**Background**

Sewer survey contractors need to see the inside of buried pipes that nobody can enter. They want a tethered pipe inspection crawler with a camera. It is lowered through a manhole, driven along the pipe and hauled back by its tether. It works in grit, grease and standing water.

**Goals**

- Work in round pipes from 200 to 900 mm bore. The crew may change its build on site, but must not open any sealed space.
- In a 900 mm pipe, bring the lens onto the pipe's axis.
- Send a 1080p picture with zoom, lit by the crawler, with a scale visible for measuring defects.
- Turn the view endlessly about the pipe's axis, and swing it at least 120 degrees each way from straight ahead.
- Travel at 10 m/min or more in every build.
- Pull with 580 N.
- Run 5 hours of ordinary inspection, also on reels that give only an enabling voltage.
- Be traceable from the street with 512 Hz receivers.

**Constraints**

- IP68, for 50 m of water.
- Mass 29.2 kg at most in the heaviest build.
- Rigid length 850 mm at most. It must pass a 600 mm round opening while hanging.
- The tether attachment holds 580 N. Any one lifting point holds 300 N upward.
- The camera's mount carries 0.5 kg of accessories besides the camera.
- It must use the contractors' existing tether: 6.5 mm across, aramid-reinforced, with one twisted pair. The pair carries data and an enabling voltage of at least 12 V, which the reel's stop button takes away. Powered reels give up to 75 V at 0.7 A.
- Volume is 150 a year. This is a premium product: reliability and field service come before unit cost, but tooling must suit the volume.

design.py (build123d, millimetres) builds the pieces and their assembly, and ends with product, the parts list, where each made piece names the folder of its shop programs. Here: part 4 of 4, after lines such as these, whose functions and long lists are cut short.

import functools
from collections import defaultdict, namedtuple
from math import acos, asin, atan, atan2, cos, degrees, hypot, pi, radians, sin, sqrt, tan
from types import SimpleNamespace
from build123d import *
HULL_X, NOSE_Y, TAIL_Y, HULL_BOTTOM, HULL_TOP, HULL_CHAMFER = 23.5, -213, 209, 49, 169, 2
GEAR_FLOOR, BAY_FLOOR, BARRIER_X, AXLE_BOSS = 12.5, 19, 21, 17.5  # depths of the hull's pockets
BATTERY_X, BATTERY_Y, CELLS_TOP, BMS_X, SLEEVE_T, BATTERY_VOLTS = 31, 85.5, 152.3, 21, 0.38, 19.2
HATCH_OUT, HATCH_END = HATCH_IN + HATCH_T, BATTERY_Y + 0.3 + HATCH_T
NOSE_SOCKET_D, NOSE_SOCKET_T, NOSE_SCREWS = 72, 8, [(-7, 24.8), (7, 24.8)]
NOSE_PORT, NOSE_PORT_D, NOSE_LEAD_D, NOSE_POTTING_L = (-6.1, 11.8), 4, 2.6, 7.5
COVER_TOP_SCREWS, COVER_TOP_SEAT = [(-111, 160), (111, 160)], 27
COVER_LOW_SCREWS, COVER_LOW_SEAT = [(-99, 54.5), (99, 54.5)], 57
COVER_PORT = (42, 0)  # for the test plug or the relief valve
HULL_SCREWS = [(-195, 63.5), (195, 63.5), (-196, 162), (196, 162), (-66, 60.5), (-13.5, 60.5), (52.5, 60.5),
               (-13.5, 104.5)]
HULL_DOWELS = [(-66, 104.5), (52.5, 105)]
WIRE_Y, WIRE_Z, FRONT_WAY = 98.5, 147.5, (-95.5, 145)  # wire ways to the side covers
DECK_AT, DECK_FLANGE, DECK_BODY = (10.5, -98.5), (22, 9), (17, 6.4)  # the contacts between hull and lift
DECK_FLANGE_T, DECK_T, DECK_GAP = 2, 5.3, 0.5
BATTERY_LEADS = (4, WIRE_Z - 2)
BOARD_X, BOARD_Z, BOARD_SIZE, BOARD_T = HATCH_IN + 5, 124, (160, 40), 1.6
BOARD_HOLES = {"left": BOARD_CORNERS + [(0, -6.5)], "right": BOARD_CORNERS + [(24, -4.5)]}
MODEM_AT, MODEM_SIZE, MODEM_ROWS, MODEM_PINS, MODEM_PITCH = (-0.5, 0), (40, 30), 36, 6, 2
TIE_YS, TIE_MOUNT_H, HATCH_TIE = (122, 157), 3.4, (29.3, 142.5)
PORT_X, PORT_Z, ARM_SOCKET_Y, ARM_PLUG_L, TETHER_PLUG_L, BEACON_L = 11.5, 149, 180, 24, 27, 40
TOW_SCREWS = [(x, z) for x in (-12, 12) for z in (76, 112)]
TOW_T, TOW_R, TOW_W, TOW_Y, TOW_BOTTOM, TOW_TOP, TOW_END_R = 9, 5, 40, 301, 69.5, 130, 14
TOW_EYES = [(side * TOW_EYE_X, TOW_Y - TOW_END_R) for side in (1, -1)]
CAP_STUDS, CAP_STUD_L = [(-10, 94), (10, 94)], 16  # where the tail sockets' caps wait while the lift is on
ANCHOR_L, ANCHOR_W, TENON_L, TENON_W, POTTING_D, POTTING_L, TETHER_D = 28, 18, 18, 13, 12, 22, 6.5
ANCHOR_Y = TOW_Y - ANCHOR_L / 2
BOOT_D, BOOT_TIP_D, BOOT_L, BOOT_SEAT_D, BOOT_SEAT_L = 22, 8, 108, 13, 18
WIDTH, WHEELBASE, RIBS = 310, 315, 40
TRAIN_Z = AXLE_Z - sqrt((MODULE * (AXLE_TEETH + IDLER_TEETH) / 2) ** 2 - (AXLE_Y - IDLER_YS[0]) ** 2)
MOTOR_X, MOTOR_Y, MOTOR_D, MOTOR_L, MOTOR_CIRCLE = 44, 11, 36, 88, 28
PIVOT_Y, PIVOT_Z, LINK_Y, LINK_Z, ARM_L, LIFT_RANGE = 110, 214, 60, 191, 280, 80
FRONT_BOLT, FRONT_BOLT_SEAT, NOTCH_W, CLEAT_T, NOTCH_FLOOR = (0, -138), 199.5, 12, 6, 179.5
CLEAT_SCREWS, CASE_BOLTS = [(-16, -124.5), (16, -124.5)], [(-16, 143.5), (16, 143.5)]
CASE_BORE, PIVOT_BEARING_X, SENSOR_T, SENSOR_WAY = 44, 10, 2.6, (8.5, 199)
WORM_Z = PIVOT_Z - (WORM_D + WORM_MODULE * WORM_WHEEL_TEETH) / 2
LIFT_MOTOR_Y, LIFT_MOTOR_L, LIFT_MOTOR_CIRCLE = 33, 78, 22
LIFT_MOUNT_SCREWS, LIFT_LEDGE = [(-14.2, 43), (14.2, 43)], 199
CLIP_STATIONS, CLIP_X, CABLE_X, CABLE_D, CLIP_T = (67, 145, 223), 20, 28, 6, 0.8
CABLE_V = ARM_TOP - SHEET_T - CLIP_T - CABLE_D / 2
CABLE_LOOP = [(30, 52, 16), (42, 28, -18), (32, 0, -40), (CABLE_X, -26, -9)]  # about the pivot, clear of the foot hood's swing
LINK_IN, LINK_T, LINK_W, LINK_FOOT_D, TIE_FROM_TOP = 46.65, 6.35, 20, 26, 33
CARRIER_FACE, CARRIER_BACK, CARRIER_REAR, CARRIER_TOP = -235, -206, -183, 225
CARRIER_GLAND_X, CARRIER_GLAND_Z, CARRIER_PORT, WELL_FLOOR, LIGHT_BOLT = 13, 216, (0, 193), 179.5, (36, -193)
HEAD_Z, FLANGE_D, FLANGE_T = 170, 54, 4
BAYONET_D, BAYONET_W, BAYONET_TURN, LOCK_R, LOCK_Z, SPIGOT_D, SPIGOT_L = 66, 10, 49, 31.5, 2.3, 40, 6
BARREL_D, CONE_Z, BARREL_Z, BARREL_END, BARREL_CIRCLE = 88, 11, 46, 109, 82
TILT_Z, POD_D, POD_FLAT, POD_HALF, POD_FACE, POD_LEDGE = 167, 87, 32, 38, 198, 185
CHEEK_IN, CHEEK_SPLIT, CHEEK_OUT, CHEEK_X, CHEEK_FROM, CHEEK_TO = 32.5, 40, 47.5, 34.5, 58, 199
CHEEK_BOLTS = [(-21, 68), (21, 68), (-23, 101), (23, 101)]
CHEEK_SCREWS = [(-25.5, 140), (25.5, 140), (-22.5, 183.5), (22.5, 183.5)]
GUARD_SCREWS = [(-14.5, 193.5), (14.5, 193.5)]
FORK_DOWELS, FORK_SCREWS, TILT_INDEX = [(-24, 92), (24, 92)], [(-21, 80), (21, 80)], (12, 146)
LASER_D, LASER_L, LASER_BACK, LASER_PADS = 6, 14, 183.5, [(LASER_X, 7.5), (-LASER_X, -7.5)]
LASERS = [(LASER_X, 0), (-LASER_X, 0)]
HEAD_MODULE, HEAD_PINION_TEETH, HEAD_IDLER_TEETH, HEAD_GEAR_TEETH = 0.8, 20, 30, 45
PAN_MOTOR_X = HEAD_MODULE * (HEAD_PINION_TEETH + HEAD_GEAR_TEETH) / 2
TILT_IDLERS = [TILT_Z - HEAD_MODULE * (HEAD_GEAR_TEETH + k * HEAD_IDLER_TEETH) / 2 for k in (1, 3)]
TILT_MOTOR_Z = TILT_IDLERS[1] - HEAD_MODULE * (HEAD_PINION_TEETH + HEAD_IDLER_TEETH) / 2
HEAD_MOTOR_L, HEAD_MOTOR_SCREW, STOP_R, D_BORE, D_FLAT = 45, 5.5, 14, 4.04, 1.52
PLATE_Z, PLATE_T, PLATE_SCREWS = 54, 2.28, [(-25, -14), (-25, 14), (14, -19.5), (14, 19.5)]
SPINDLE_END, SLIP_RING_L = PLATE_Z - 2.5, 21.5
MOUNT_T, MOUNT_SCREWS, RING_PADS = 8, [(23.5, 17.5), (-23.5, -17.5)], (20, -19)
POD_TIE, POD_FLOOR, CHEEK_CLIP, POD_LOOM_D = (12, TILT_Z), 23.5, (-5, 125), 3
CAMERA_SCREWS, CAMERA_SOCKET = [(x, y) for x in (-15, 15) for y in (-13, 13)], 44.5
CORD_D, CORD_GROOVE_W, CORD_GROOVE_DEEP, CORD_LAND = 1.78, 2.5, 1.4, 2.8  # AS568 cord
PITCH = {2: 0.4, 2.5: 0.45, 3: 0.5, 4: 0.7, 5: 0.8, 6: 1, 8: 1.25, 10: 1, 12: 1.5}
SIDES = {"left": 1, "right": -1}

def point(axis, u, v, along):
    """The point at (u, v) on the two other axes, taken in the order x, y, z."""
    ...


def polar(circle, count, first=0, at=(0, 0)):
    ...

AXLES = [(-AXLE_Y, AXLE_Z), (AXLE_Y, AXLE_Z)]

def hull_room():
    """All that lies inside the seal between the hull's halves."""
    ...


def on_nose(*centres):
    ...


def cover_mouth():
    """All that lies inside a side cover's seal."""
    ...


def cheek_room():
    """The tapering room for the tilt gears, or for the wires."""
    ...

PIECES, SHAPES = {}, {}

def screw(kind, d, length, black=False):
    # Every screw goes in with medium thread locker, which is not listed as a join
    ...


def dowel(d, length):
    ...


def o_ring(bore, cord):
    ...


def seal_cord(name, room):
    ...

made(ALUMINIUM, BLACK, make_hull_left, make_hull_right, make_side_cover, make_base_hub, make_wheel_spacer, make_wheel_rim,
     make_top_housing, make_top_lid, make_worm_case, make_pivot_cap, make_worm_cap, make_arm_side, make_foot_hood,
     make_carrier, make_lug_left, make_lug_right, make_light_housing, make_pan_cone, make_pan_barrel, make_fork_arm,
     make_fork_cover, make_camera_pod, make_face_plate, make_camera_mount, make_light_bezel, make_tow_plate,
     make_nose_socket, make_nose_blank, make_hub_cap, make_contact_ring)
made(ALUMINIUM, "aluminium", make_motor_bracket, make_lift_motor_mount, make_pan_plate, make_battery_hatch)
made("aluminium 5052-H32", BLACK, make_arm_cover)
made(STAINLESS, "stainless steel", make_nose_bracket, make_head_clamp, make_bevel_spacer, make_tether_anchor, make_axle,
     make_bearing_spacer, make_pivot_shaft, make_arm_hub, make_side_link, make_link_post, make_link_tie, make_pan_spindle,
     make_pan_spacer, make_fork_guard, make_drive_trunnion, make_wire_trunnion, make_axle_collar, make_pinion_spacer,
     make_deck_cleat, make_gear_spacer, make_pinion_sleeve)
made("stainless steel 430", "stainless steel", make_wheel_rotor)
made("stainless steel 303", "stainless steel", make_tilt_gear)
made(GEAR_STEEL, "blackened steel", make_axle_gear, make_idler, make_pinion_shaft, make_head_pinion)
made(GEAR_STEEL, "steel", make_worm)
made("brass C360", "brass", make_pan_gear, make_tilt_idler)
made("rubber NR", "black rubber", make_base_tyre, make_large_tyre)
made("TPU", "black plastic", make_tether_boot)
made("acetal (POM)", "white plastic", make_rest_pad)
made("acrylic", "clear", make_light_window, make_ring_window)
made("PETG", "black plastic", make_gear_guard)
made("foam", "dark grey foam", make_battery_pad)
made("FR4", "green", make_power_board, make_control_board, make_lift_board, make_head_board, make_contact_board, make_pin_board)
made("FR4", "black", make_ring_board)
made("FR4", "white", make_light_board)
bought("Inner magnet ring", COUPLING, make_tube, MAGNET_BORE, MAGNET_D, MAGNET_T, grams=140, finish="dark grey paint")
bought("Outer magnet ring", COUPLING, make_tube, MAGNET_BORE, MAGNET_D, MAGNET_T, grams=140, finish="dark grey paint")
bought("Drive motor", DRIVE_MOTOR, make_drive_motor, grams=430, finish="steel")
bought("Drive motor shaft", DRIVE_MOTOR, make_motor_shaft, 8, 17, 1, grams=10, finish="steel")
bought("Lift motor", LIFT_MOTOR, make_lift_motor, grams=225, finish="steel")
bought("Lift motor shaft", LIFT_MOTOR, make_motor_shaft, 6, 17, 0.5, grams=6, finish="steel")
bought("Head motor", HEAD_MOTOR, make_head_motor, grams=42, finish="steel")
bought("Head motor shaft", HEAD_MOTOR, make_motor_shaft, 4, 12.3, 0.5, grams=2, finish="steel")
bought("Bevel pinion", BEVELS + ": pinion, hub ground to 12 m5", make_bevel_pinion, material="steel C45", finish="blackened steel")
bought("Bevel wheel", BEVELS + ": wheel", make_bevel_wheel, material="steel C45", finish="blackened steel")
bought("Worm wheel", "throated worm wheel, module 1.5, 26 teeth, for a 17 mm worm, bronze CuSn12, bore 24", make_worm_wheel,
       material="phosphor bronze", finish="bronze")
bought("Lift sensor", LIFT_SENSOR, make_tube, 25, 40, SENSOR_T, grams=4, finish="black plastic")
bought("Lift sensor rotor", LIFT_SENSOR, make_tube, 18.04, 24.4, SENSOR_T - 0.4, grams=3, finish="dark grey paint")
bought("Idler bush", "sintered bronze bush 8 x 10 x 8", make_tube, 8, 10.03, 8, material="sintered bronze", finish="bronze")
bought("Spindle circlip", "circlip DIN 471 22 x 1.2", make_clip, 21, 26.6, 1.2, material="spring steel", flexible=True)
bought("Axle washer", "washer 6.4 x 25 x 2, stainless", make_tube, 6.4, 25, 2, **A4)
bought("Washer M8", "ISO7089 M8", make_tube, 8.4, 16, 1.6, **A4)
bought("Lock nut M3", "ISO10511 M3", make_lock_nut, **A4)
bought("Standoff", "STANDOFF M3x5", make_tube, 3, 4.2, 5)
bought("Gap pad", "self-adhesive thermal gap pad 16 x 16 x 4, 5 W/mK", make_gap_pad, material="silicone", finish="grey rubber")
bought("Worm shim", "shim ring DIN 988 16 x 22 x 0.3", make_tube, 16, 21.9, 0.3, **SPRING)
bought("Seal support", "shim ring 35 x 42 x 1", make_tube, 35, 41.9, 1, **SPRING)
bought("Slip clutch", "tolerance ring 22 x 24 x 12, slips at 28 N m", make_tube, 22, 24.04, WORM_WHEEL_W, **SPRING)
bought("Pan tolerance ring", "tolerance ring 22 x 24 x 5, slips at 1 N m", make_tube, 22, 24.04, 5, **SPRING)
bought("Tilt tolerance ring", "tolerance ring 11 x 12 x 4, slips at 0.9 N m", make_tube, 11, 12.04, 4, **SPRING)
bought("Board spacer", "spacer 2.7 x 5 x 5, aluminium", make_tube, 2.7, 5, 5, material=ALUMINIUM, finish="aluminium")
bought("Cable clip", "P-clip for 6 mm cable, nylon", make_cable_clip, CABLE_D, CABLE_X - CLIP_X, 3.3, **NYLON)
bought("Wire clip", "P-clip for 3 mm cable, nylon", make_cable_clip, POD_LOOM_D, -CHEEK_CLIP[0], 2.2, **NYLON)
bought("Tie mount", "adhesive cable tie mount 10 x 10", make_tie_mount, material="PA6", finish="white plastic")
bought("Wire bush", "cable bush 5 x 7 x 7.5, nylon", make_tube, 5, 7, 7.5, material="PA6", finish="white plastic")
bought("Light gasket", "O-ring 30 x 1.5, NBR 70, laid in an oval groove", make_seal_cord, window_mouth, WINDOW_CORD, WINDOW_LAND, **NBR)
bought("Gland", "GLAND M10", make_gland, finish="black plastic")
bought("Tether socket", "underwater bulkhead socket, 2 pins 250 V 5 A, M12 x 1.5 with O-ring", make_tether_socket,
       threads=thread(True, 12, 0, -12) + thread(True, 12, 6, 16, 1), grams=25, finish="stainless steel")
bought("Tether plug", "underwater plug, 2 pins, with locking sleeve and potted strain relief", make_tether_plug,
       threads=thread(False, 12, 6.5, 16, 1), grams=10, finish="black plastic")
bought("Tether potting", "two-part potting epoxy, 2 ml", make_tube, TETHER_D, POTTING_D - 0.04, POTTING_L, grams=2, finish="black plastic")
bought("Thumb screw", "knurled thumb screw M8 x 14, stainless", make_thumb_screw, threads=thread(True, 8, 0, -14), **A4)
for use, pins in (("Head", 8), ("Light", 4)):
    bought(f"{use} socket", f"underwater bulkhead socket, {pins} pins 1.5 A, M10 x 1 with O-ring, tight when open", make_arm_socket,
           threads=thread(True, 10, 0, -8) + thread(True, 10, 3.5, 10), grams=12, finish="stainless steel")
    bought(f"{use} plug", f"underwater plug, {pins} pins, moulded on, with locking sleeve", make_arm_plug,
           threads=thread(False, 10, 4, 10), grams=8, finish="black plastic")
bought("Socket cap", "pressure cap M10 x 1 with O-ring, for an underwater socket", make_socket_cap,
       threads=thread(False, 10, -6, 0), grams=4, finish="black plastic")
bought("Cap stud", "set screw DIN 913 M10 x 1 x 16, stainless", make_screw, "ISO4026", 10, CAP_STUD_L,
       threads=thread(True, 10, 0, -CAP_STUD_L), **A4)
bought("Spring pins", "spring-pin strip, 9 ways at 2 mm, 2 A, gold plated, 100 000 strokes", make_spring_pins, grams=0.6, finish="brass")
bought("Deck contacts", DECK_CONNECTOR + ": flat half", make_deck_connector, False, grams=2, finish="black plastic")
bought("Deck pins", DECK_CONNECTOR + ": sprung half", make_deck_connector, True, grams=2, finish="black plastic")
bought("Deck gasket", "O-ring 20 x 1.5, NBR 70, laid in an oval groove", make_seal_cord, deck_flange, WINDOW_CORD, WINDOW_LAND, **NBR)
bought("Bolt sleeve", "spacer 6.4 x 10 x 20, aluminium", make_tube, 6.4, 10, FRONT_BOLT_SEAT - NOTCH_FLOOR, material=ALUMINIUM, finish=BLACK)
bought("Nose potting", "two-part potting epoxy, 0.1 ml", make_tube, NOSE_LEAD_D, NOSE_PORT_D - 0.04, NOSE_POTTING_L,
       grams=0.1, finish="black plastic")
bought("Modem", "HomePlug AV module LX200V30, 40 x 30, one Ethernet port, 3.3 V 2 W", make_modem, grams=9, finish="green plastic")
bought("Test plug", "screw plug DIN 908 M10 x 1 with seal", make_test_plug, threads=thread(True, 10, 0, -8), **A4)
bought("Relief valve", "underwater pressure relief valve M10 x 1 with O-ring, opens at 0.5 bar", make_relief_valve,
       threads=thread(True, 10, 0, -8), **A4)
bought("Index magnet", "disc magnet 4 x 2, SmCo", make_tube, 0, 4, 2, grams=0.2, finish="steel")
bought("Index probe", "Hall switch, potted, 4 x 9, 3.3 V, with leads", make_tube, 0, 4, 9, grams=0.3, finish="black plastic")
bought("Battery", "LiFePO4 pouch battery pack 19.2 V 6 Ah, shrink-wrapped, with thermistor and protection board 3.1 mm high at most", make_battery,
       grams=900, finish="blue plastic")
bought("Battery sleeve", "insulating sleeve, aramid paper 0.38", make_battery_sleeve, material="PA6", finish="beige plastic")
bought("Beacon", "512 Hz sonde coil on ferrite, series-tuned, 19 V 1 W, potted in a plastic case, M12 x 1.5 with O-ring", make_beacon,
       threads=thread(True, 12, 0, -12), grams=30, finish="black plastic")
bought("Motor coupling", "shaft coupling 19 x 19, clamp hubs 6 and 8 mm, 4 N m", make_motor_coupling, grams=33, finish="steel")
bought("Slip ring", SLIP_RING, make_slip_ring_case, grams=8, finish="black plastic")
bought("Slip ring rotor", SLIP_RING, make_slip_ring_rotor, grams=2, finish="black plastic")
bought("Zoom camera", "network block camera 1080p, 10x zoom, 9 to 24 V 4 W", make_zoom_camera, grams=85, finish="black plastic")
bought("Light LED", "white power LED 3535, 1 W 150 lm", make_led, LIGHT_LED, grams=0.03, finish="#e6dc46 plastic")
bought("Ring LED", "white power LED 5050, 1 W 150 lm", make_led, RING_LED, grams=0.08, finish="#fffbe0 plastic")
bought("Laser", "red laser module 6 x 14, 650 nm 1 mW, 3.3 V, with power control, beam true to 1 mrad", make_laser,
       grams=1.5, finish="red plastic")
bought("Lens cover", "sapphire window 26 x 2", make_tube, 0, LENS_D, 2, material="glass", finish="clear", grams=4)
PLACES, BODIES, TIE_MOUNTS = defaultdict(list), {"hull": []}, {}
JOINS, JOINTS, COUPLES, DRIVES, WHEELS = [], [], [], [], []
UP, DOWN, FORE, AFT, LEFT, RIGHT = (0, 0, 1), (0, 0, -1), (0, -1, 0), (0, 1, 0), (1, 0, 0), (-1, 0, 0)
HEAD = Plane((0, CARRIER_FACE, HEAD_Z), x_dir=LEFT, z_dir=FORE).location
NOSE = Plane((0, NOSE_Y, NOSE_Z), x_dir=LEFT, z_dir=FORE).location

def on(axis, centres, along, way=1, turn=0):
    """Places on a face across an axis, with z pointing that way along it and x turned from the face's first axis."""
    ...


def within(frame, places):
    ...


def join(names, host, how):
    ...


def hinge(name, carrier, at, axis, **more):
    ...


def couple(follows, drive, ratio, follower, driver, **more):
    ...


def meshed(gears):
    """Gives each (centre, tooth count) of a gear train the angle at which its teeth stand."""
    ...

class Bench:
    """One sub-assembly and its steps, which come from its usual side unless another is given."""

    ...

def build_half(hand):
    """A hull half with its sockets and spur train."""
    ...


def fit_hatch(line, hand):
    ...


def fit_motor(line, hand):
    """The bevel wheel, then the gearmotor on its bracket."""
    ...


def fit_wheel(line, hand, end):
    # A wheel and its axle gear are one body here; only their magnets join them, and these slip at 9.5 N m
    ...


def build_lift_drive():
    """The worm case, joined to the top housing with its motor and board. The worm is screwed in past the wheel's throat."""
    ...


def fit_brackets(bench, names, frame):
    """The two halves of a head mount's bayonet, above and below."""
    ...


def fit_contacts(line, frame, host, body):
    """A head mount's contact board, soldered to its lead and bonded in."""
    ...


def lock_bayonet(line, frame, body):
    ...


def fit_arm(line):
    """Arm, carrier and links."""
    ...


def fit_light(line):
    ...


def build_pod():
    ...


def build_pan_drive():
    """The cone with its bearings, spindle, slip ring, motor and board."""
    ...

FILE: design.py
def build_head():
    head, motor_axis, axis = Bench("head", "pan", UP), (0, TILT_MOTOR_Z), (0, TILT_Z)
    train = meshed([(axis, HEAD_GEAR_TEETH), *[((0, z), HEAD_IDLER_TEETH) for z in TILT_IDLERS], (motor_axis, HEAD_PINION_TEETH)])
    barrel = head.put("Pan barrel", HEAD)
    for name, frame, out, inward in (("lower", HEAD * Rot(Z=180), DOWN, UP), ("upper", HEAD, UP, DOWN)):
        head.put(o_ring(20, 1.5), within(frame, on("y", [motor_axis], CHEEK_IN - 0.4)), out)
        join(head.put(dowel(3, 8), within(frame, on("y", FORK_DOWELS, CHEEK_IN - 4.5)), out), barrel, "press")
        cheek = Bench(f"{name} fork arm", "pan", out)
        arm = cheek.put("Fork arm", frame)
        inner, outer = cheek.bearing("6701", within(frame, on("y", [axis], CHEEK_SPLIT - 4)), "tilt", "pan")
        join(outer, arm, "press")
        join(inner, ["Drive trunnion-1" if name == "upper" else "Wire trunnion-1"], "press")
        if name == "upper":
            parts = [("Head motor", "pan"), ("Head motor shaft", "tilt motor shaft")]
            case, spindle_place = (within(frame, on("y", [motor_axis], CHEEK_IN, 1, angle)) for angle in (0, train[-1][2]))
            motor, shaft = cheek.unit(parts, case, inward, turned_to=spindle_place)
            cheek.put(screw("Pan", 2, 12), within(frame, on("y", polar(2 * HEAD_MOTOR_SCREW, 2, 0, motor_axis), CHEEK_SPLIT)))
            pins = cheek.put(dowel(4, 10), within(frame, on("y", [(0, z) for z in TILT_IDLERS], CHEEK_SPLIT - 5)))
            join(pins, arm, "press")
            head.fit(build_pod())
        else:
            join(cheek.put("Wire bush", within(frame, on("y", [motor_axis], CHEEK_IN))), arm, "glue")
            join(cheek.put("Index probe", within(HEAD, on("y", [TILT_INDEX], -CHEEK_IN - 1.2, -1))), arm, "glue")
            cheek.put("Wire clip", within(frame, on("y", [CHEEK_CLIP], CHEEK_SPLIT, -1)))
            cheek.put(screw("Pan", 2, 5), within(frame, on("y", [CHEEK_CLIP], CHEEK_SPLIT + 2 * CLIP_T)))
        head.fit(cheek, out)
        head.put(screw("Pan", 3, 10), within(frame, on("y", FORK_SCREWS, CHEEK_SPLIT - 2.6)), out)
    pan_drive = build_pan_drive()
    hinge("tilt", "pan", (0, CARRIER_FACE - TILT_Z, HEAD_Z), UP, range=[-140, 140])
    limiter = head.put("Tilt tolerance ring", within(HEAD, on("y", [axis], CHEEK_SPLIT + 0.2)), body="tilt")
    gear = head.put("Tilt gear", within(HEAD, on("y", [axis], CHEEK_SPLIT)), body="tilt")
    join(gear + ["Drive trunnion-1"], limiter, "press")  # slips when the pod is knocked
    stations = [("Tilt idler", "tilt idler a", 0), ("Tilt idler", "tilt idler b", 0), ("Head pinion", "tilt motor shaft", 1.8)]
    last_body, last_count = "tilt", HEAD_GEAR_TEETH
    for (name, body, rise), (centre, count, turn) in zip(stations, train[1:]):
        follower = head.put(name, within(HEAD, on("y", [centre], CHEEK_SPLIT + rise, 1, turn)), body=body)
        hinge(body, "pan", (0, CARRIER_FACE - centre[1], HEAD_Z + CHEEK_SPLIT), UP)
        couple(body, last_body, -last_count / count, follower, gear)
        gear, last_body, last_count = follower, body, count
    join(gear, shaft, "glue")
    DRIVES.append({"joint": "tilt", "by": motor + shaft, "rated": 0.45, "peak": 0.9, "speed": 50})
    head.put(o_ring(73, 1.5), HEAD * Pos(Z=BARREL_Z + 0.4), AFT)
    head.fit(pan_drive, AFT)
    head.put(screw("Cap", 2.5, 12), within(HEAD, on("z", polar(BARREL_CIRCLE, 6), BARREL_Z - 7, -1)), AFT)
    for name, frame, out, inward in (("lower", HEAD * Rot(Z=180), DOWN, UP), ("upper", HEAD, UP, DOWN)):
        cover = Bench(f"{name} fork cover", "pan", inward)
        cover.put("Fork cover", frame)
        cover.put(seal_cord("Cheek", cheek_room), within(frame, on("y", [(0, 0)], CHEEK_SPLIT + CORD_GROOVE_DEEP, -1)))
        head.fit(cover, out)
        head.put(screw("Pan", 3, 14), within(frame, on("y", CHEEK_BOLTS, CHEEK_SPLIT + 2)), out)
        head.put(screw("Pan", 3, 8), within(frame, on("y", CHEEK_SCREWS, CHEEK_SPLIT + 2)), out)
        head.put("Fork guard", frame, FORE)
        head.put(screw("Pan", 3, 10), within(frame, on("y", GUARD_SCREWS, CHEEK_SPLIT + 2.6)), out)
    return head


def fit_nose(line):
    """The hull's own head mount, shut by its blank."""
    join(line.put("Nose potting", within(NOSE, on("z", [NOSE_PORT], -NOSE_SOCKET_T, -1)), in_place="poured"), ["Hull right-1"], "glue")
    line.put(o_ring(5, 1.5), NOSE * Pos(*NOSE_PORT, -NOSE_SOCKET_T - 0.4), FORE)
    plate = line.put("Nose socket", NOSE, FORE)
    line.put(screw("Cap", 3, 8), within(NOSE, on("z", NOSE_SCREWS, -4)), FORE)
    fit_contacts(line, NOSE, plate, "hull")
    blank = Bench("nose blank", "hull", FORE)
    blank.put("Nose blank", NOSE)
    blank.stretch(o_ring(37.5, 1.5), NOSE * Pos(Z=-3.7))
    line.fit(blank, FORE)
    fit_brackets(line, ["Nose bracket"] * 2, NOSE)
    lock_bayonet(line, NOSE, "hull")


def build_crawler():
    line = Bench("crawler", "hull", UP)
    line.fit(build_half("left"))
    join(line.put(dowel(4, 12), on("x", HULL_DOWELS, -6), RIGHT), ["Hull left-1"], "press")
    line.put(seal_cord("Hull", hull_room), on("x", [(0, 0)], CORD_GROOVE_DEEP - CORD_D), RIGHT)
    line.put("Axle", on("x", AXLES, 0), RIGHT, 90)
    line.fit(build_half("right"), RIGHT, 90)
    line.put(screw("Cap", 4, 30), on("x", HULL_SCREWS, -19, -1), RIGHT)
    pack = Bench("pack", "hull", RIGHT)
    cells = pack.put("Battery")
    join(pack.put("Battery sleeve", travel=70), cells, "glue")
    line.fit(pack, RIGHT, 70)
    fit_nose(line)
    line.put("Tow plate", way=AFT)
    line.put(screw("Cap", 4, 16), on("y", TOW_SCREWS, TAIL_Y + TOW_T), AFT, 110)
    for name in ("Cap stud", "Socket cap"):
        line.put(name, on("y", CAP_STUDS, TAIL_Y + CAP_STUD_L), AFT, 110)
    for (hand, side), name in zip(SIDES.items(), ("Control board", "Power board")):
        fit_hatch(line, hand)
        fit_motor(line, hand)
        place = Plane((side * BOARD_X, 0, BOARD_Z), x_dir=(0, side, 0), z_dir=(side, 0, 0)).location
        card = line.put(name, place, (side, 0, 0))
        if side < 0:
            join(line.put("Modem", place * Pos(*MODEM_AT, BOARD_T), RIGHT), card, "solder")
        line.put(screw("Pan", 3, 6), within(place, on("z", BOARD_HOLES[hand], BOARD_T)), (side, 0, 0))
    # For small pipes the lift comes off shut: two plugs and three bolts, with the arm raised. The tail sockets then take their caps
    line.put("Deck cleat")
    line.put(screw("Countersunk", 4, 12), on("z", CLEAT_SCREWS, HULL_TOP + CLEAT_T - 0.2))
    line.fit(build_lift_drive())
    line.put("Bolt sleeve", Pos(*FRONT_BOLT, NOTCH_FLOOR))
    line.put(screw("Button", 6, 30), Pos(*FRONT_BOLT, FRONT_BOLT_SEAT))
    line.put(screw("Cap", 4, 45), on("z", CASE_BOLTS, 206), travel=90)
    fit_arm(line)
    for use, side in (("Head", -1), ("Light", 1)):
        line.put(f"{use} plug", Pos(side * PORT_X, ARM_SOCKET_Y, HULL_TOP))
    fit_contacts(line, HEAD, ["Carrier-1"], "carrier")
    line.fit(build_head(), FORE, turn={"at": [0, CARRIER_FACE, HEAD_Z], "axis": FORE, "angle": BAYONET_TURN})
    lock_bayonet(line, HEAD, "carrier")
    fit_light(line)
    tie = [(LINK_Y - ARM_L + TIE_FROM_TOP, LINK_Z)]
    line.put("Link tie", on("x", tie, 0), body="links", path=[[0, 0, -16], [110, 0, 0]])
    for hand, side in SIDES.items():
        out, frame = (side, 0, 0), Rot(Z=0 if side > 0 else 180)
        line.put(screw("Countersunk", 5, 16), on("x", tie, side * (LINK_IN + LINK_T), side), out, body="links")
        cover = Bench(f"{hand} cover", "hull", (-side, 0, 0))
        cover.put("Side cover", frame)
        cover.put(seal_cord("Cover", cover_mouth), within(frame, on("x", [(0, 0)], HULL_X + CORD_GROOVE_DEEP - CORD_D)))
        cover.put("Test plug" if side > 0 else "Relief valve", within(frame, on("z", [COVER_PORT], HULL_BOTTOM, -1)), DOWN)
        line.fit(cover, out)
        line.put(screw("Cap", 4, 10), on("x", COVER_TOP_SCREWS, side * COVER_TOP_SEAT, side), out)
        line.put(screw("Cap", 4, 40), on("x", COVER_LOW_SCREWS, side * COVER_LOW_SEAT, side), out)
        for end in ("rear", "front"):
            fit_wheel(line, hand, end)
    line.put("Tether plug", on("y", [(-PORT_X, PORT_Z)], TAIL_Y), AFT)  # only a plug's locking sleeve turns
    termination = Bench("termination", "hull", FORE)
    anchor = termination.put("Tether anchor")
    join(termination.put("Tether potting", on("y", [(0, PORT_Z)], TOW_Y - ANCHOR_L), in_place="poured"), anchor, "glue")
    join(termination.put("Tether boot", on("y", [(0, PORT_Z)], TOW_Y), AFT), anchor, "glue")
    line.fit(termination)
    line.put("Thumb screw", on("z", [(0, ANCHOR_Y)], TOW_TOP - TOW_T, -1), DOWN, 30)
    return line.steps

def copies(name):
    """Every copy of a piece, in its place; its tapped holes go on the bill of materials."""
    shape = SHAPES[name]()
    for hole in getattr(getattr(SHAPES[name], "features", None), "holes", []):
        if hole.kind == "tap":
            tapped = {"male": False, "d": hole.d, "pitch": PITCH[hole.d], "from": hole.start, "to": hole.end}
            PIECES[name].setdefault("threads", []).append(tapped)
    return [place * shape for place in PLACES[name]]


#
# Rails:  pack 19.2 V, 12 A fuse, from the battery; charged at 21.6 V, 2 A from a powered reel's 75 V (power board),
#         unless the pack's thermistor forbids it.
#         +19V, 10 A with all drives at their rating and 14 A for seconds, behind the main switch. From 12 V on, the tether
#         wakes the power board; the reel's stop button takes that voltage away, and the switch opens.
#         Its branches: LINK+ 8 A fuse, HEAD+ and NOSE+ 1 A each (power board); LIFT+ 2 A, AUX+ 1 A for the beacon and
#         LAMP+ (control board). HEAD+, NOSE+, LIFT+ and LAMP+ are switched, and dead while nothing is on their ports.
#         +5V, 1 A (head board). +3V3 on power, control and head board.
# Right wheel motor and encoder: power board's bridge, "Right motor". Left: control board's bridge, "Left motor".
# Lift motor and angle sensor: lift board, "Lift motor" and "Lift sensor", fed by "Lift feed", the deck's contacts and
#         "Lift lead". The worm is the lift's brake.
# Pan and tilt motors and encoders: head board's bridges, "Pan motor" and "Tilt motor", fed by "Head loom" and "Head cable"
#         or by "Nose lead", then the mount's contacts, "Head lead" and "Slip ring". Pan finds upright by the head board's
#         accelerometer, and tilt its centre by the index probe.
# Camera, ring LEDs, lasers and index probe: head board, "Pod". The camera's Ethernet goes through the power board's switch
#         to its modem.
# Light and beacon: control board's current sources and bridge, "Light loom", "Light cable" and "Light lead".
# Control and head board each sense incline and leaks.

ETHERNET = [("TX+", "orange"), ("TX-", "white"), ("RX+", "green"), ("RX-", "grey")]
CAN = [("CANH", "yellow"), ("CANL", "blue")]
HEAD_NETS = [("HEAD+", "red", 0.8), ("GND", "black", 0.8), *CAN, *ETHERNET]
LIFT_NETS = [("LIFT+", "red", 0.9), ("GND", "black", 0.9), ("LIFT_3V3", "brown"), ("LIFT_UP", "orange"), ("LIFT_DOWN", "blue"),
             ("LIFT_ANGLE", "yellow"), ("GND", "green")]
LIGHT_NETS = [("LEFT+", "red", 0.35), ("LEFT-", "black", 0.35), ("RIGHT+", "orange", 0.35), ("RIGHT-", "blue", 0.35)]


def socket(board, ref, **more):
    return {"board": board if "-" in board else f"{board} board-1", "ref": ref, **more}


def leads(unit, at, out, row, by="lead", **more):
    return {"on": unit, "by": by, "at": at, "out": out, "row": row, **more}


def in_head(x, y, z):
    return [x, CARRIER_FACE - z, HEAD_Z + y]


def strands(first, second, size, nets, pins=(1, 1)):
    """Wires between consecutive pins of two ends; each net is (name, colour) or (name, colour, amps)."""
    return [[net, f"{first}.{pins[0] + k}", f"{second}.{pins[1] + k}", f"{size} {colour}", *(amps or [0.02])]
            for k, (net, colour, *amps) in enumerate(nets)]


def encoder(name):
    return [("+3V3", "brown"), ("GND", "green"), (f"{name}_A", "yellow"), (f"{name}_B", "white")]


def tied(spot, at, along=AFT, **more):
    return {"tie": TIE_MOUNTS[spot], "at": at, "along": along, **more}


def bay_ties(hand, end=1):
    x = SIDES[hand] * (BAY_FLOOR - TIE_MOUNT_H - 2)
    return {f"tie{k}": tied((hand, end * y), [x, end * y, WIRE_Z]) for k, y in enumerate(TIE_YS, 1)}


def hatch_tie(hand):
    return tied(hand, [SIDES[hand] * HATCH_TIE[0], -HATCH_END - TIE_MOUNT_H - 2.5, HATCH_TIE[1]], LEFT, after="Power board-1")


def jumper(name, after, first, second, run, size, nets, cover=None, **holds):
    via = ["a", *run, "b"]
    return {"name": name, "after": after, "ends": {"a": first, "b": second}, "holds": holds,
            "runs": [{"via": via, "cover": cover} if cover else via], "wires": strands("a", "b", size, nets)}


def motor_loom(hand, board):
    side, count = SIDES[hand], list(SIDES).index(hand) + 1
    x, back = side * MOTOR_X, MOTOR_Y - MOTOR_L
    return {"name": f"{hand.capitalize()} motor", "after": f"{board} board-1",
            "ends": {"motor": leads(f"Drive motor-{count}", [x + side * 8, back + 4, TRAIN_Z + 15], UP, AFT, pitch=1),
                     "power": socket(board, "J1"), "sense": socket(board, "J2")},
            "holds": {"fork": {"at": [x + side * 8, back + 3, 107], "along": UP}},
            "runs": [["motor", 10, "fork"], ["fork", 41, [side * 60, -58, 116], "power"], ["fork", 28, [side * 57, -66, 114], "sense"]],
            "wires": strands("motor", "power", "AWG20 silicone", [("M1", "red", 4), ("M2", "black", 4)])
            + strands("motor", "sense", "AWG26 PTFE", encoder("ENC"), (3, 1))}


def hull_loom(use, hand, plug, nets, fork):
    """From a side board along the hull's rear bay to a socket on the tail."""
    side = SIDES[hand]
    tail = leads(f"{use} socket-1", [side * PORT_X, ARM_SOCKET_Y, HULL_TOP - 8], DOWN, LEFT, "solder", pitch=1)
    return {"name": f"{use} loom", "after": f"{use} socket-1", "ends": {"plug": plug, "tail": tail},
            "holds": bay_ties(hand) | {"fork": {"at": fork, "along": FORE}},
            "runs": [{"via": ["tail", 31, "tie2", 35.5, "tie1", 85, [side * HULL_X, WIRE_Y + 1, WIRE_Z + 2], [side * 39, 90, 138],
                              [side * 46, 82, 125], "fork"], "cover": "twisted"}],
            "wires": strands("plug", "tail", "AWG26 PTFE", nets)}


def arm_cable(use, hand, kind, nets, inline, run):
    """Plugged into the tail, in a loop under the pivot, up the arm, and through a gland into the carrier's well."""
    side, count, pitch = SIDES[hand], list(SIDES).index(hand), CLIP_STATIONS[1] - CLIP_STATIONS[0]
    x, z = side * CARRIER_GLAND_X, CARRIER_GLAND_Z
    holds = {f"clip{k}": {"by": f"Cable clip-{3 * count + k}", "at": [side * CABLE_X, PIVOT_Y - u, PIVOT_Z + CABLE_V], "along": FORE}
             for k, u in enumerate(CLIP_STATIONS, 1)}
    holds["top"] = {"by": f"Gland-{count + 1}", "at": [x, CARRIER_BACK + 9, z], "along": FORE}
    tail = {"on": f"{use} socket-1", "drawn": f"{use} plug-1", "by": f"M8 {len(nets)}", "out": UP,
            "at": [side * PORT_X, ARM_SOCKET_Y, HULL_TOP + ARM_PLUG_L]}
    loop = [[side * out, PIVOT_Y + u, PIVOT_Z + v] for out, u, v in CABLE_LOOP]
    return {"name": f"{use} cable", "after": f"{use} plug-1", "holds": holds,
            "ends": {"tail": tail, "inline": inline,
                     "upper": {"by": "strip", "at": [x, CARRIER_BACK - 9, z], "along": FORE, "body": "carrier"}},
            "runs": [["tail", 236, *loop, "clip1", pitch, "clip2", pitch, "clip3", 86, "top", 18, "upper"],
                     {"via": ["upper", *run, "inline"], "cover": "twisted"}],
            "cables": [{"kind": kind, "d": CABLE_D, "from": "tail", "to": "upper",
                        "cores": [[net, str(k), str(k), colour, *(amps or [0.02])] for k, (net, colour, *amps) in enumerate(nets, 1)]}],
            "wires": strands("upper", "inline", "AWG26 PTFE", nets)}


def light_plug(out, **more):
    """One half of the plug under the light."""
    return {"by": "PicoBlade 4", "body": "carrier", "at": [0, -219, CARRIER_TOP - 2], "out": out, "row": LEFT, **more}


def head_loom():
    plugged = {"after": "Power board-1", "fitted_in_place": True}
    loom = hull_loom("Head", "right", socket("Power", "J5", **plugged), HEAD_NETS, [-57, 72, 118])
    loom["ends"] |= {"line": socket("Power", "J4", **plugged),
                     "tether": leads("Tether socket-1", [-PORT_X, TAIL_Y - 12, PORT_Z], FORE, LEFT, "solder", pitch=4)}
    loom["runs"] += [{"via": via, "cover": "twisted"} for via in (
        ["fork", 30, [-60, 59, 116], "line"], ["fork", 48, [-61, 47, 115], "plug"], ["tether", 42, "tie2"])]
    loom["wires"] += strands("tether", "line", "AWG24 PTFE", [("LINE+", "orange", 0.7), ("LINE-", "white", 0.7)])
    return loom


def light_loom():
    plugged = {"after": "Control board-1", "fitted_in_place": True}
    loom = hull_loom("Light", "left", socket("Control", "J6", **plugged), LIGHT_NETS, [51, 68, 124])
    loom["ends"] |= {"tone": socket("Control", "J5", **plugged), "beacon": leads("Beacon-1", [PORT_X, TAIL_Y - 12, PORT_Z], FORE, LEFT)}
    loom["runs"] += [["fork", 37, [56, 52, 118], "plug"], {"via": ["fork", 60, [57, 30, 118], "tone"], "cover": "twisted"},
                     {"via": ["beacon", 42, "tie2"], "cover": "twisted"}]
    loom["wires"] += strands("beacon", "tone", "AWG26 PTFE", [("SONDE1", "violet", 0.06), ("SONDE2", "grey", 0.06)])
    return loom


def light_lead():
    lead = {"name": "Light lead", "after": "Light housing-1", "runs": [], "wires": [],
            "ends": {"plug": light_plug(UP, mates="Light cable.inline", after="@light", fitted_in_place=True)}}
    for k, (hand, side) in enumerate(SIDES.items()):
        lead["ends"][hand] = socket(f"Light board-{2 - k}", "J1", out=AFT)
        lead["runs"].append(["plug", 40, [side * 5, -218, 238], [side * 15, -216.5, 238], hand])
        lead["wires"] += [[f"{net}>LED{net[-1]}", f"plug.{2 * k + n + 1}", f"{hand}.{2 - n}", f"AWG26 PTFE {colour}", amps]
                          for n, (net, colour, amps) in enumerate(LIGHT_NETS[2 * k:2 * k + 2])]
    return lead


def battery_loom():
    plugged = {"after": "Power board-1"}
    return {"name": "Battery", "after": "@pack", "holds": {"fork": {"at": [-41, 88, 130], "along": DOWN}},
            "ends": {"pack": leads("Battery-1", list(point("y", *BATTERY_LEADS, BATTERY_Y - SLEEVE_T)), AFT, LEFT),
                     "power": socket("Power", "J3", **plugged), "heat": socket("Power", "J8", **plugged)},
            "runs": [["pack", 70, [-8, 101, 144], [-HULL_X, WIRE_Y - 4, WIRE_Z - 2.5], [-36, 92, 141], "fork"],
                     ["fork", 32, "power"], ["fork", 44, [-52, 80, 116], "heat"]],
            "wires": strands("pack", "power", "AWG16 silicone", [("GND", "black", 10.2), ("PACK", "red", 10.2)])
            + strands("pack", "heat", "AWG28 PTFE", [("NTC", "white"), ("GND", "black")], (3, 1))}


def link_loom():
    loom = jumper("Link", "Power board-1", socket("Power", "J6", fitted_in_place=True), socket("Control", "J3", fitted_in_place=True),
                  [95, [-60, -42, 118], [-47, -80, 124], [-40, -90, 136], "right", 2 * HATCH_TIE[0] + 0.5, "left",
                   95, [40, -90, 136], [47, -80, 124], [60, -42, 118]],
                  "AWG18 silicone", [("LINK+>+19V", "red", 5.4), ("GND", "black", 5.4)], "twisted",
                  left=hatch_tie("left"), right=hatch_tie("right"))
    loom["wires"] += strands("a", "b", "AWG22 PTFE", CAN, (3, 3))
    return loom


def laser_lead(count):
    (x, y), pad_y = LASERS[count - 1], LASER_PADS[count - 1][1]
    return jumper(f"Laser {count}", "Ring board-1", leads(f"Laser-{count}", in_head(x, y, LASER_BACK), AFT, LEFT),
                  socket("Ring", f"J{count + 1}", out=AFT), [24, in_head(x, pad_y / 2, LASER_BACK - 5)], "AWG30 PTFE",
                  [("LASER-", "black"), ("+3V3", "red")])


def pod_loom():
    """Its loop in the barrel lets the pan drive stand 70 off while the plug goes in."""
    cheek, clip = -CHEEK_SPLIT - 2.7, in_head(0, -CHEEK_SPLIT - CLIP_T - POD_LOOM_D / 2, CHEEK_CLIP[1])
    loop = [in_head(*at) for at in ((-14, -16, 90), (-2, -16, 101), (18, -15, 96), (20, -17, 80), (8, -19, 74), (1, -20, 84))]
    lamps = [("RING+", "brown", 0.67), ("RING-", "blue", 0.67), ("LASER-", "violet"), ("+3V3", "yellow")]
    return {"name": "Pod", "after": TIE_MOUNTS["pod"],
            "ends": {"plug": socket("Head", "J4", fitted_in_place=True), "ring": socket("Ring", "J1", out=AFT),
                     "camera": leads("Zoom camera-1", in_head(0, -17.5, POD_LEDGE - CAMERA_SOCKET), FORE, LEFT, "JST SH 6",
                                     fitted_in_place=True),
                     "probe": leads("Index probe-1", in_head(TILT_INDEX[0], -CHEEK_SPLIT - 1.6, TILT_INDEX[1] - 2), AFT, LEFT,
                                    after="@camera pod")},
            "holds": {"cheek": {"by": "Wire clip-1", "at": clip, "along": FORE, "after": "@camera pod"},
                      "pod": tied("pod", in_head(POD_TIE[0], -18.7, POD_TIE[1]), LEFT)},
            "runs": [{"via": ["plug", 140, *loop, in_head(0, -34, TILT_MOTOR_Z), in_head(0, cheek, TILT_MOTOR_Z + 7), "cheek",
                              77, in_head(0, cheek, TILT_Z - 7), in_head(0, -32, TILT_Z), in_head(3, -21, TILT_Z), "pod",
                              74, in_head(26, -12, 156), in_head(18, -19.5, 149), in_head(4, -19, 154), "camera"], "cover": "twisted"},
                     ["pod", 75, in_head(26, -4, 168), in_head(*RING_PADS, 179), "ring"], ["cheek", 24, "probe"]],
            "wires": strands("plug", "camera", "AWG30 PTFE flex", [*ETHERNET, ("+19V", "red", 0.25), ("GND", "black", 0.25)])
            + strands("plug", "ring", "AWG30 PTFE flex", lamps, (7, 1))
            + strands("plug", "probe", "AWG30 PTFE", [("+3V3", "brown"), ("INDEX", "white"), ("GND", "green")], (11, 1))}


def harnesses():
    in_place = {"fitted_in_place": True}
    sensor_y = PIVOT_Y - sqrt(20 ** 2 - (PIVOT_Z - SENSOR_WAY[1]) ** 2)
    (nose_x, nose_z), = on_nose(NOSE_PORT)
    potting_y, boot_y = TOW_Y - ANCHOR_L + POTTING_L / 2, TOW_Y + BOOT_L - 10
    return [
        head_loom(), light_loom(), light_lead(), battery_loom(), link_loom(), pod_loom(), laser_lead(1), laser_lead(2),
        motor_loom("left", "Control"), motor_loom("right", "Power"),
        arm_cable("Head", "right", "8x0.14 robot cable, twisted pairs, PUR", HEAD_NETS,
                  socket("Contact board-2", "J1", out=AFT),
                  [100, [-4, -220, 208], [15, -220, 198], [4, -217, 184], in_head(*NOSE_PORT, -11)]),
        arm_cable("Light", "left", "4x0.14 robot cable, PUR", LIGHT_NETS,
                  light_plug(DOWN, mates="Light lead.plug", after="@light", **in_place), [34, [11, -222, 208], [3, -220, 210]]),
        # The nose's contact board is threaded over the lead's eight ends, which are soldered from the front and clipped
        jumper("Nose lead", "Head socket-1", socket("Contact board-1", "J1", out=AFT, **in_place),
               socket("Power", "J7", after="Power board-1", **in_place),
               [10, "potting", 55, [-10, -186, 142], "tie2", 35.5, "tie1", 100, [-HULL_X, -WIRE_Y, WIRE_Z], [-41, -93, 137], [-51, -82, 120]],
               "AWG28 PTFE", [("HEAD+>NOSE+", "red", 0.8), *HEAD_NETS[1:4], *[(f"{net}>NOSE_{net}", colour) for net, colour in ETHERNET]],
               "twisted", **bay_ties("right", -1),
               potting={"by": "Nose potting-1", "at": [nose_x, NOSE_Y + NOSE_SOCKET_T + NOSE_POTTING_L / 2, nose_z], "along": AFT,
                        "after": "Nose potting-1"}),
        jumper("Lift feed", "Deck contacts-1", socket("Control", "J4", after="Control board-1", **in_place),
               leads("Deck contacts-1", [*DECK_AT, HULL_TOP - DECK_GAP - DECK_T], DOWN, AFT),
               [80, [52, -20, 124], [46, -45, 126], "dab", 70, [42, -84, 138], [HULL_X, -WIRE_Y + 1, WIRE_Z]],
               "AWG26 PTFE", LIFT_NETS, "braid",
               dab={"by": "glue", "on": "Control board-1", "at": [BOARD_X + BOARD_T + 2, -68, 133], "along": FORE, "after": "Control board-1"}),
        jumper("Lift lead", "Deck pins-1", leads("Deck pins-1", [*DECK_AT, HULL_TOP + DECK_T], UP, AFT),
               socket("Lift", "J1", after="Lift board-1", **in_place), [50, [11, -104, 196], [2, -109, 194]], "AWG26 PTFE", LIFT_NETS),
        jumper("Lift motor", "Lift board-1", leads("Lift motor-1", [0, LIFT_MOTOR_Y - LIFT_MOTOR_L, WORM_Z + 11], FORE, LEFT),
               socket("Lift", "J2"), [21, [-4, -54, 201]], "AWG26 PTFE", [("M1", "red", 0.9), ("M2", "black", 0.9)]),
        jumper("Lift sensor", "Lift sensor-1", leads("Lift sensor-1", [SENSOR_WAY[0], sensor_y, SENSOR_WAY[1]], FORE, UP, pitch=0.7),
               socket("Lift", "J3", after="Lift board-1", **in_place), [60, [SENSOR_WAY[0], 70, SENSOR_WAY[1]], "tape", 110, [11, -30, 202]],
               "AWG30 PTFE", [("LIFT_3V3", "brown"), ("LIFT_ANGLE", "yellow"), ("GND", "green")], "twisted",
               tape={"by": "tape", "on": "Lift motor mount-1", "at": [7, 42, LIFT_LEDGE + 3.8], "along": FORE, "after": "@lift motor"}),
        jumper("Head lead", "Slip ring-1", leads("Slip ring-1", in_head(0, 0, SPINDLE_END - SLIP_RING_L), AFT, LEFT),
               socket("Pin", "J1", out=FORE),
               [75, *[in_head(*at, 23 - 2 * k) for k, at in enumerate((2 * polar(12, 4, 270))[:7])]], "AWG28 PTFE", HEAD_NETS, "twisted"),
        jumper("Slip ring", "Head board-1", leads("Slip ring rotor-1", in_head(0, 0, SPINDLE_END + 5.5), FORE, UP, pitch=0.5),
               socket("Head", "J1", **in_place), [50, in_head(0, 0, PLATE_Z + 12), in_head(-14, 0, PLATE_Z + 24)], "AWG28 PTFE",
               [("+19V", "red", 0.8), ("GND", "black", 0.8), *CAN, *ETHERNET], "twisted"),
        jumper("Pan motor", "Head board-1", leads("Head motor-2", in_head(PAN_MOTOR_X - 7, 0, PLATE_Z + HEAD_MOTOR_L - 2), RIGHT, UP),
               socket("Head", "J2"), [44, in_head(12, 8, PLATE_Z + 28)], "AWG28 PTFE",
               [("PAN1", "red", 0.2), ("PAN2", "black", 0.2), *encoder("PAN")]),
        jumper("Tilt motor", "@upper fork arm", leads("Head motor-1", in_head(-7, CHEEK_IN - HEAD_MOTOR_L + 6, TILT_MOTOR_Z), RIGHT, FORE), socket("Head", "J3"),
               [86, in_head(-24, -10, 94), in_head(-25, 10, 97), in_head(-16, 17, 84)], "AWG28 PTFE",
               [("TILT1", "red", 0.2), ("TILT2", "black", 0.2), *encoder("TILT")]),
        {"name": "Tether", "runs": [["plug", 51, "anchor", boot_y - potting_y, "boot", 400, [-10, 530, 105], "reel"]],
         "holds": {"anchor": {"by": "Tether potting-1", "at": [0, potting_y, PORT_Z], "along": AFT},
                   "boot": {"by": "Tether boot-1", "at": [0, boot_y, PORT_Z], "along": AFT}},
         "ends": {"plug": {"on": "Tether socket-1", "drawn": "Tether plug-1", "by": "M12 2", "out": AFT, **in_place,
                           "at": [-PORT_X, TAIL_Y + TETHER_PLUG_L, PORT_Z]},
                  "reel": {"by": "open", "at": [-60, 750, 3.5], "out": FORE}},
         "cables": [{"kind": "2x0.5 cable, twisted, aramid and PUR", "d": TETHER_D, "from": "plug", "to": "reel",
                     "cores": [["LINE+", "1", "1", "orange", 0.7], ["LINE-", "2", "2", "white", 0.7]]}]},
    ]


if __name__ == "__main__":
    order = build_crawler()
    assembly = Compound(children=[
        *copies("Hull left"),  # Hull left
        *copies("Hull right"),  # Hull right
        *copies("Side cover"),  # Side cover
        *copies("Base hub"),  # Base hub
        *copies("Wheel spacer"),  # Wheel spacer
        *copies("Wheel rim"),  # Wheel rim
        *copies("Top housing"),  # Top housing
        *copies("Top lid"),  # Top lid
        *copies("Worm case"),  # Worm case
        *copies("Pivot cap"),  # Pivot cap
        *copies("Worm cap"),  # Worm cap
        *copies("Arm side"),  # Arm side
        *copies("Foot hood"),  # Foot hood
        *copies("Carrier"),  # Carrier
        *copies("Lug left"),  # Lug left
        *copies("Lug right"),  # Lug right
        *copies("Light housing"),  # Light housing
        *copies("Pan cone"),  # Pan cone
        *copies("Pan barrel"),  # Pan barrel
        *copies("Fork arm"),  # Fork arm
        *copies("Fork cover"),  # Fork cover
        *copies("Camera pod"),  # Camera pod
        *copies("Face plate"),  # Face plate
        *copies("Camera mount"),  # Camera mount
        *copies("Light bezel"),  # Light bezel
        *copies("Tow plate"),  # Tow plate
        *copies("Nose socket"),  # Nose socket
        *copies("Nose blank"),  # Nose blank
        *copies("Hub cap"),  # Hub cap
        *copies("Contact ring"),  # Contact ring
        *copies("Motor bracket"),  # Motor bracket
        *copies("Lift motor mount"),  # Lift motor mount
        *copies("Pan plate"),  # Pan plate
        *copies("Battery hatch"),  # Battery hatch
        *copies("Arm cover"),  # Arm cover
        *copies("Nose bracket"),  # Nose bracket
        *copies("Head clamp"),  # Head clamp
        *copies("Bevel spacer"),  # Bevel spacer
        *copies("Tether anchor"),  # Tether anchor
        *copies("Axle"),  # Axle
        *copies("Bearing spacer"),  # Bearing spacer
        *copies("Pivot shaft"),  # Pivot shaft
        *copies("Arm hub"),  # Arm hub
        *copies("Side link"),  # Side link
        *copies("Link post"),  # Link post
        *copies("Link tie"),  # Link tie
        *copies("Pan spindle"),  # Pan spindle
        *copies("Pan spacer"),  # Pan spacer
        *copies("Fork guard"),  # Fork guard
        *copies("Drive trunnion"),  # Drive trunnion
        *copies("Wire trunnion"),  # Wire trunnion
        *copies("Axle collar"),  # Axle collar
        *copies("Pinion spacer"),  # Pinion spacer
        *copies("Deck cleat"),  # Deck cleat
        *copies("Gear spacer"),  # Gear spacer
        *copies("Pinion sleeve"),  # Pinion sleeve
        *copies("Wheel rotor"),  # Wheel rotor
        *copies("Tilt gear"),  # Tilt gear
        *copies("Axle gear"),  # Axle gear
        *copies("Idler"),  # Idler
        *copies("Pinion shaft"),  # Pinion shaft
        *copies("Head pinion"),  # Head pinion
        *copies("Worm"),  # Worm
        *copies("Pan gear"),  # Pan gear
        *copies("Tilt idler"),  # Tilt idler
        *copies("Base tyre"),  # Base tyre
        *copies("Large tyre"),  # Large tyre
        *copies("Tether boot"),  # Tether boot
        *copies("Rest pad"),  # Rest pad
        *copies("Light window"),  # Light window
        *copies("Ring window"),  # Ring window
        *copies("Gear guard"),  # Gear guard
        *copies("Battery pad"),  # Battery pad
        *copies("Power board"),  # Power board
        *copies("Control board"),  # Control board
        *copies("Lift board"),  # Lift board
        *copies("Head board"),  # Head board
        *copies("Contact board"),  # Contact board
        *copies("Pin board"),  # Pin board
        *copies("Ring board"),  # Ring board
        *copies("Light board"),  # Light board
        *copies("Inner magnet ring"),  # Inner magnet ring
        *copies("Outer magnet ring"),  # Outer magnet ring
        *copies("Drive motor"),  # Drive motor
        *copies("Drive motor shaft"),  # Drive motor shaft
        *copies("Lift motor"),  # Lift motor
        *copies("Lift motor shaft"),  # Lift motor shaft
        *copies("Head motor"),  # Head motor
        *copies("Head motor shaft"),  # Head motor shaft
        *copies("Bevel pinion"),  # Bevel pinion
        *copies("Bevel wheel"),  # Bevel wheel
        *copies("Worm wheel"),  # Worm wheel
        *copies("Lift sensor"),  # Lift sensor
        *copies("Lift sensor rotor"),  # Lift sensor rotor
        *copies("Idler bush"),  # Idler bush
        *copies("Spindle circlip"),  # Spindle circlip
        *copies("Axle washer"),  # Axle washer
        *copies("Washer M8"),  # Washer M8
        *copies("Lock nut M3"),  # Lock nut M3
        *copies("Standoff"),  # Standoff
        *copies("Gap pad"),  # Gap pad
        *copies("Worm shim"),  # Worm shim
        *copies("Seal support"),  # Seal support
        *copies("Slip clutch"),  # Slip clutch
        *copies("Pan tolerance ring"),  # Pan tolerance ring
        *copies("Tilt tolerance ring"),  # Tilt tolerance ring
        *copies("Board spacer"),  # Board spacer
        *copies("Cable clip"),  # Cable clip
        *copies("Wire clip"),  # Wire clip
        *copies("Tie mount"),  # Tie mount
        *copies("Wire bush"),  # Wire bush
        *copies("Light gasket"),  # Light gasket
        *copies("Gland"),  # Gland
        *copies("Tether socket"),  # Tether socket
        *copies("Tether plug"),  # Tether plug
        *copies("Tether potting"),  # Tether potting
        *copies("Thumb screw"),  # Thumb screw
        *copies("Head socket"),  # Head socket
        *copies("Head plug"),  # Head plug
        *copies("Light socket"),  # Light socket
        *copies("Light plug"),  # Light plug
        *copies("Socket cap"),  # Socket cap
        *copies("Cap stud"),  # Cap stud
        *copies("Spring pins"),  # Spring pins
        *copies("Deck contacts"),  # Deck contacts
        *copies("Deck pins"),  # Deck pins
        *copies("Deck gasket"),  # Deck gasket
        *copies("Bolt sleeve"),  # Bolt sleeve
        *copies("Nose potting"),  # Nose potting
        *copies("Modem"),  # Modem
        *copies("Test plug"),  # Test plug
        *copies("Relief valve"),  # Relief valve
        *copies("Index magnet"),  # Index magnet
        *copies("Index probe"),  # Index probe
        *copies("Battery"),  # Battery
        *copies("Battery sleeve"),  # Battery sleeve
        *copies("Beacon"),  # Beacon
        *copies("Motor coupling"),  # Motor coupling
        *copies("Slip ring"),  # Slip ring
        *copies("Slip ring rotor"),  # Slip ring rotor
        *copies("Zoom camera"),  # Zoom camera
        *copies("Light LED"),  # Light LED
        *copies("Ring LED"),  # Ring LED
        *copies("Laser"),  # Laser
        *copies("Lens cover"),  # Lens cover
        *copies("Bearing 6804 inner"),  # Bearing 6804 inner
        *copies("Bearing 6804 outer"),  # Bearing 6804 outer
        *copies("Shoulder screw 8x8"),  # Shoulder screw 8x8
        *copies("Bearing 6900 inner"),  # Bearing 6900 inner
        *copies("Bearing 6900 outer"),  # Bearing 6900 outer
        *copies("Key 3x3x12"),  # Key 3x3x12
        *copies("Dowel 4x12"),  # Dowel 4x12
        *copies("Hull seal"),  # Hull seal
        *copies("Cap screw M4x30"),  # Cap screw M4x30
        *copies("O-ring 5x1.5"),  # O-ring 5x1.5
        *copies("Cap screw M3x8"),  # Cap screw M3x8
        *copies("O-ring 37.5x1.5"),  # O-ring 37.5x1.5
        *copies("Pan screw M4x10"),  # Pan screw M4x10
        *copies("Set screw M3x12"),  # Set screw M3x12
        *copies("Cap screw M4x16"),  # Cap screw M4x16
        *copies("Pan screw M3x8"),  # Pan screw M3x8
        *copies("Bearing 6801 inner"),  # Bearing 6801 inner
        *copies("Bearing 6801 outer"),  # Bearing 6801 outer
        *copies("Cap screw M3x25"),  # Cap screw M3x25
        *copies("Bearing 698 inner"),  # Bearing 698 inner
        *copies("Bearing 698 outer"),  # Bearing 698 outer
        *copies("Cap screw M4x12"),  # Cap screw M4x12
        *copies("Pan screw M3x6"),  # Pan screw M3x6
        *copies("Countersunk screw M4x12"),  # Countersunk screw M4x12
        *copies("Bearing 708 inner"),  # Bearing 708 inner
        *copies("Bearing 708 outer"),  # Bearing 708 outer
        *copies("Bearing 6902 inner"),  # Bearing 6902 inner
        *copies("Bearing 6902 outer"),  # Bearing 6902 outer
        *copies("Lip seal 15x24x5"),  # Lip seal 15x24x5
        *copies("O-ring 41.5x1.5"),  # O-ring 41.5x1.5
        *copies("O-ring 19.5x1.5"),  # O-ring 19.5x1.5
        *copies("O-ring 13x1.5"),  # O-ring 13x1.5
        *copies("Pan screw M3x10"),  # Pan screw M3x10
        *copies("Cap screw M2.5x8"),  # Cap screw M2.5x8
        *copies("Lid seal"),  # Lid seal
        *copies("Button screw M6x30"),  # Button screw M6x30
        *copies("Cap screw M4x45"),  # Cap screw M4x45
        *copies("Pivot bush 8x10x7"),  # Pivot bush 8x10x7
        *copies("Button screw M4x12"),  # Button screw M4x12
        *copies("Pan screw M3x35"),  # Pan screw M3x35
        *copies("Button screw M4x8"),  # Button screw M4x8
        *copies("Pivot bush 12x14x7"),  # Pivot bush 12x14x7
        *copies("Pivot bush 8x10x4"),  # Pivot bush 8x10x4
        *copies("Button screw M8x30"),  # Button screw M8x30
        *copies("Shoulder screw 8x5"),  # Shoulder screw 8x5
        *copies("O-ring 20x1.5"),  # O-ring 20x1.5
        *copies("Dowel 3x8"),  # Dowel 3x8
        *copies("Bearing 6701 inner"),  # Bearing 6701 inner
        *copies("Bearing 6701 outer"),  # Bearing 6701 outer
        *copies("Pan screw M2x5"),  # Pan screw M2x5
        *copies("Pan screw M2x12"),  # Pan screw M2x12
        *copies("Dowel 4x10"),  # Dowel 4x10
        *copies("O-ring 10.5x1.5"),  # O-ring 10.5x1.5
        *copies("O-ring 12.5x1.5"),  # O-ring 12.5x1.5
        *copies("Cap screw M2x10"),  # Cap screw M2x10
        *copies("Set screw M3x3"),  # Set screw M3x3
        *copies("Pan screw M2.5x16"),  # Pan screw M2.5x16
        *copies("Pod seal"),  # Pod seal
        *copies("O-ring 28x1.5"),  # O-ring 28x1.5
        *copies("Pan screw M3x10 black"),  # Pan screw M3x10 black
        *copies("Bearing 6905 inner"),  # Bearing 6905 inner
        *copies("Bearing 6905 outer"),  # Bearing 6905 outer
        *copies("Lip seal 30x42x5"),  # Lip seal 30x42x5
        *copies("Pan screw M2x6"),  # Pan screw M2x6
        *copies("Cap screw M2.5x16"),  # Cap screw M2.5x16
        *copies("O-ring 73x1.5"),  # O-ring 73x1.5
        *copies("Cap screw M2.5x12"),  # Cap screw M2.5x12
        *copies("Cheek seal"),  # Cheek seal
        *copies("Pan screw M3x14"),  # Pan screw M3x14

        *copies("Carrier seal"),  # Carrier seal
        *copies("Countersunk screw M5x16"),  # Countersunk screw M5x16
        *copies("Cover seal"),  # Cover seal
        *copies("Cap screw M4x10"),  # Cap screw M4x10
        *copies("Cap screw M4x40"),  # Cap screw M4x40
        *copies("Bearing 6904 inner"),  # Bearing 6904 inner
        *copies("Bearing 6904 outer"),  # Bearing 6904 outer
        *copies("Lip seal 25x37x5"),  # Lip seal 25x37x5
        *copies("Countersunk screw M4x10"),  # Countersunk screw M4x10
        *copies("O-ring 32x2"),  # O-ring 32x2
        *copies("Button screw M6x12"),  # Button screw M6x12
        *copies("O-ring 40x1.5"),  # O-ring 40x1.5
        *copies("Cap screw M6x20"),  # Cap screw M6x20
        *copies("Cap screw M6x16"),  # Cap screw M6x16
    ])
    product = {
        "name": "Pipe inspection crawler with camera lift",
        "yearly": 150,
        "pieces": PIECES,
        "bodies": BODIES,
        "joins": JOINS,
        "joints": JOINTS,
        "stops": [{"joint": "lift", "at": 0, "between": ["Rest pad-1", "Top lid-1"]},
                  {"joint": "lift", "at": LIFT_RANGE, "between": ["Foot hood-1", "Worm case-1"]}],
        "loops": [{"between": ["links", "carrier"], "at": [0, LINK_Y - ARM_L, LINK_Z], "axis": LEFT}],
        "couples": COUPLES,
        "drives": DRIVES,
        "rolls": {"along": FORE, "wheels": WHEELS},
        "tools": [{"on": "Carrier-1", "at": [0, CARRIER_FACE, HEAD_Z], "payload_kg": 0.5}],
        "harnesses": harnesses(),
        "order": order,
        "show": [
            {"light": True, "seconds": 0.4},
            {"move": {"roll": 300}, "seconds": 1.6},
            {"move": {"lift": 78}, "seconds": 1.6},
            {"move": {"tilt": 90}, "seconds": 0.8},
            {"move": {"pan": 360}, "seconds": 1.8},
            {"move": {"tilt": -60}, "seconds": 0.8},
            {"move": {"tilt": 0, "lift": 0}, "seconds": 1.4},
        ],
        "spec": {"grams": 29200, "size": [WIDTH, None, None], "volts": 19.2, "ip": 68, "run_hours": 5,
                 "loads": [{"on": "Tether anchor-1", "newtons": 580, "way": AFT},
                           {"on": "Tow plate-1", "newtons": 300, "way": UP, "at": [*TOW_EYES[0], TOW_TOP]}]},
    }
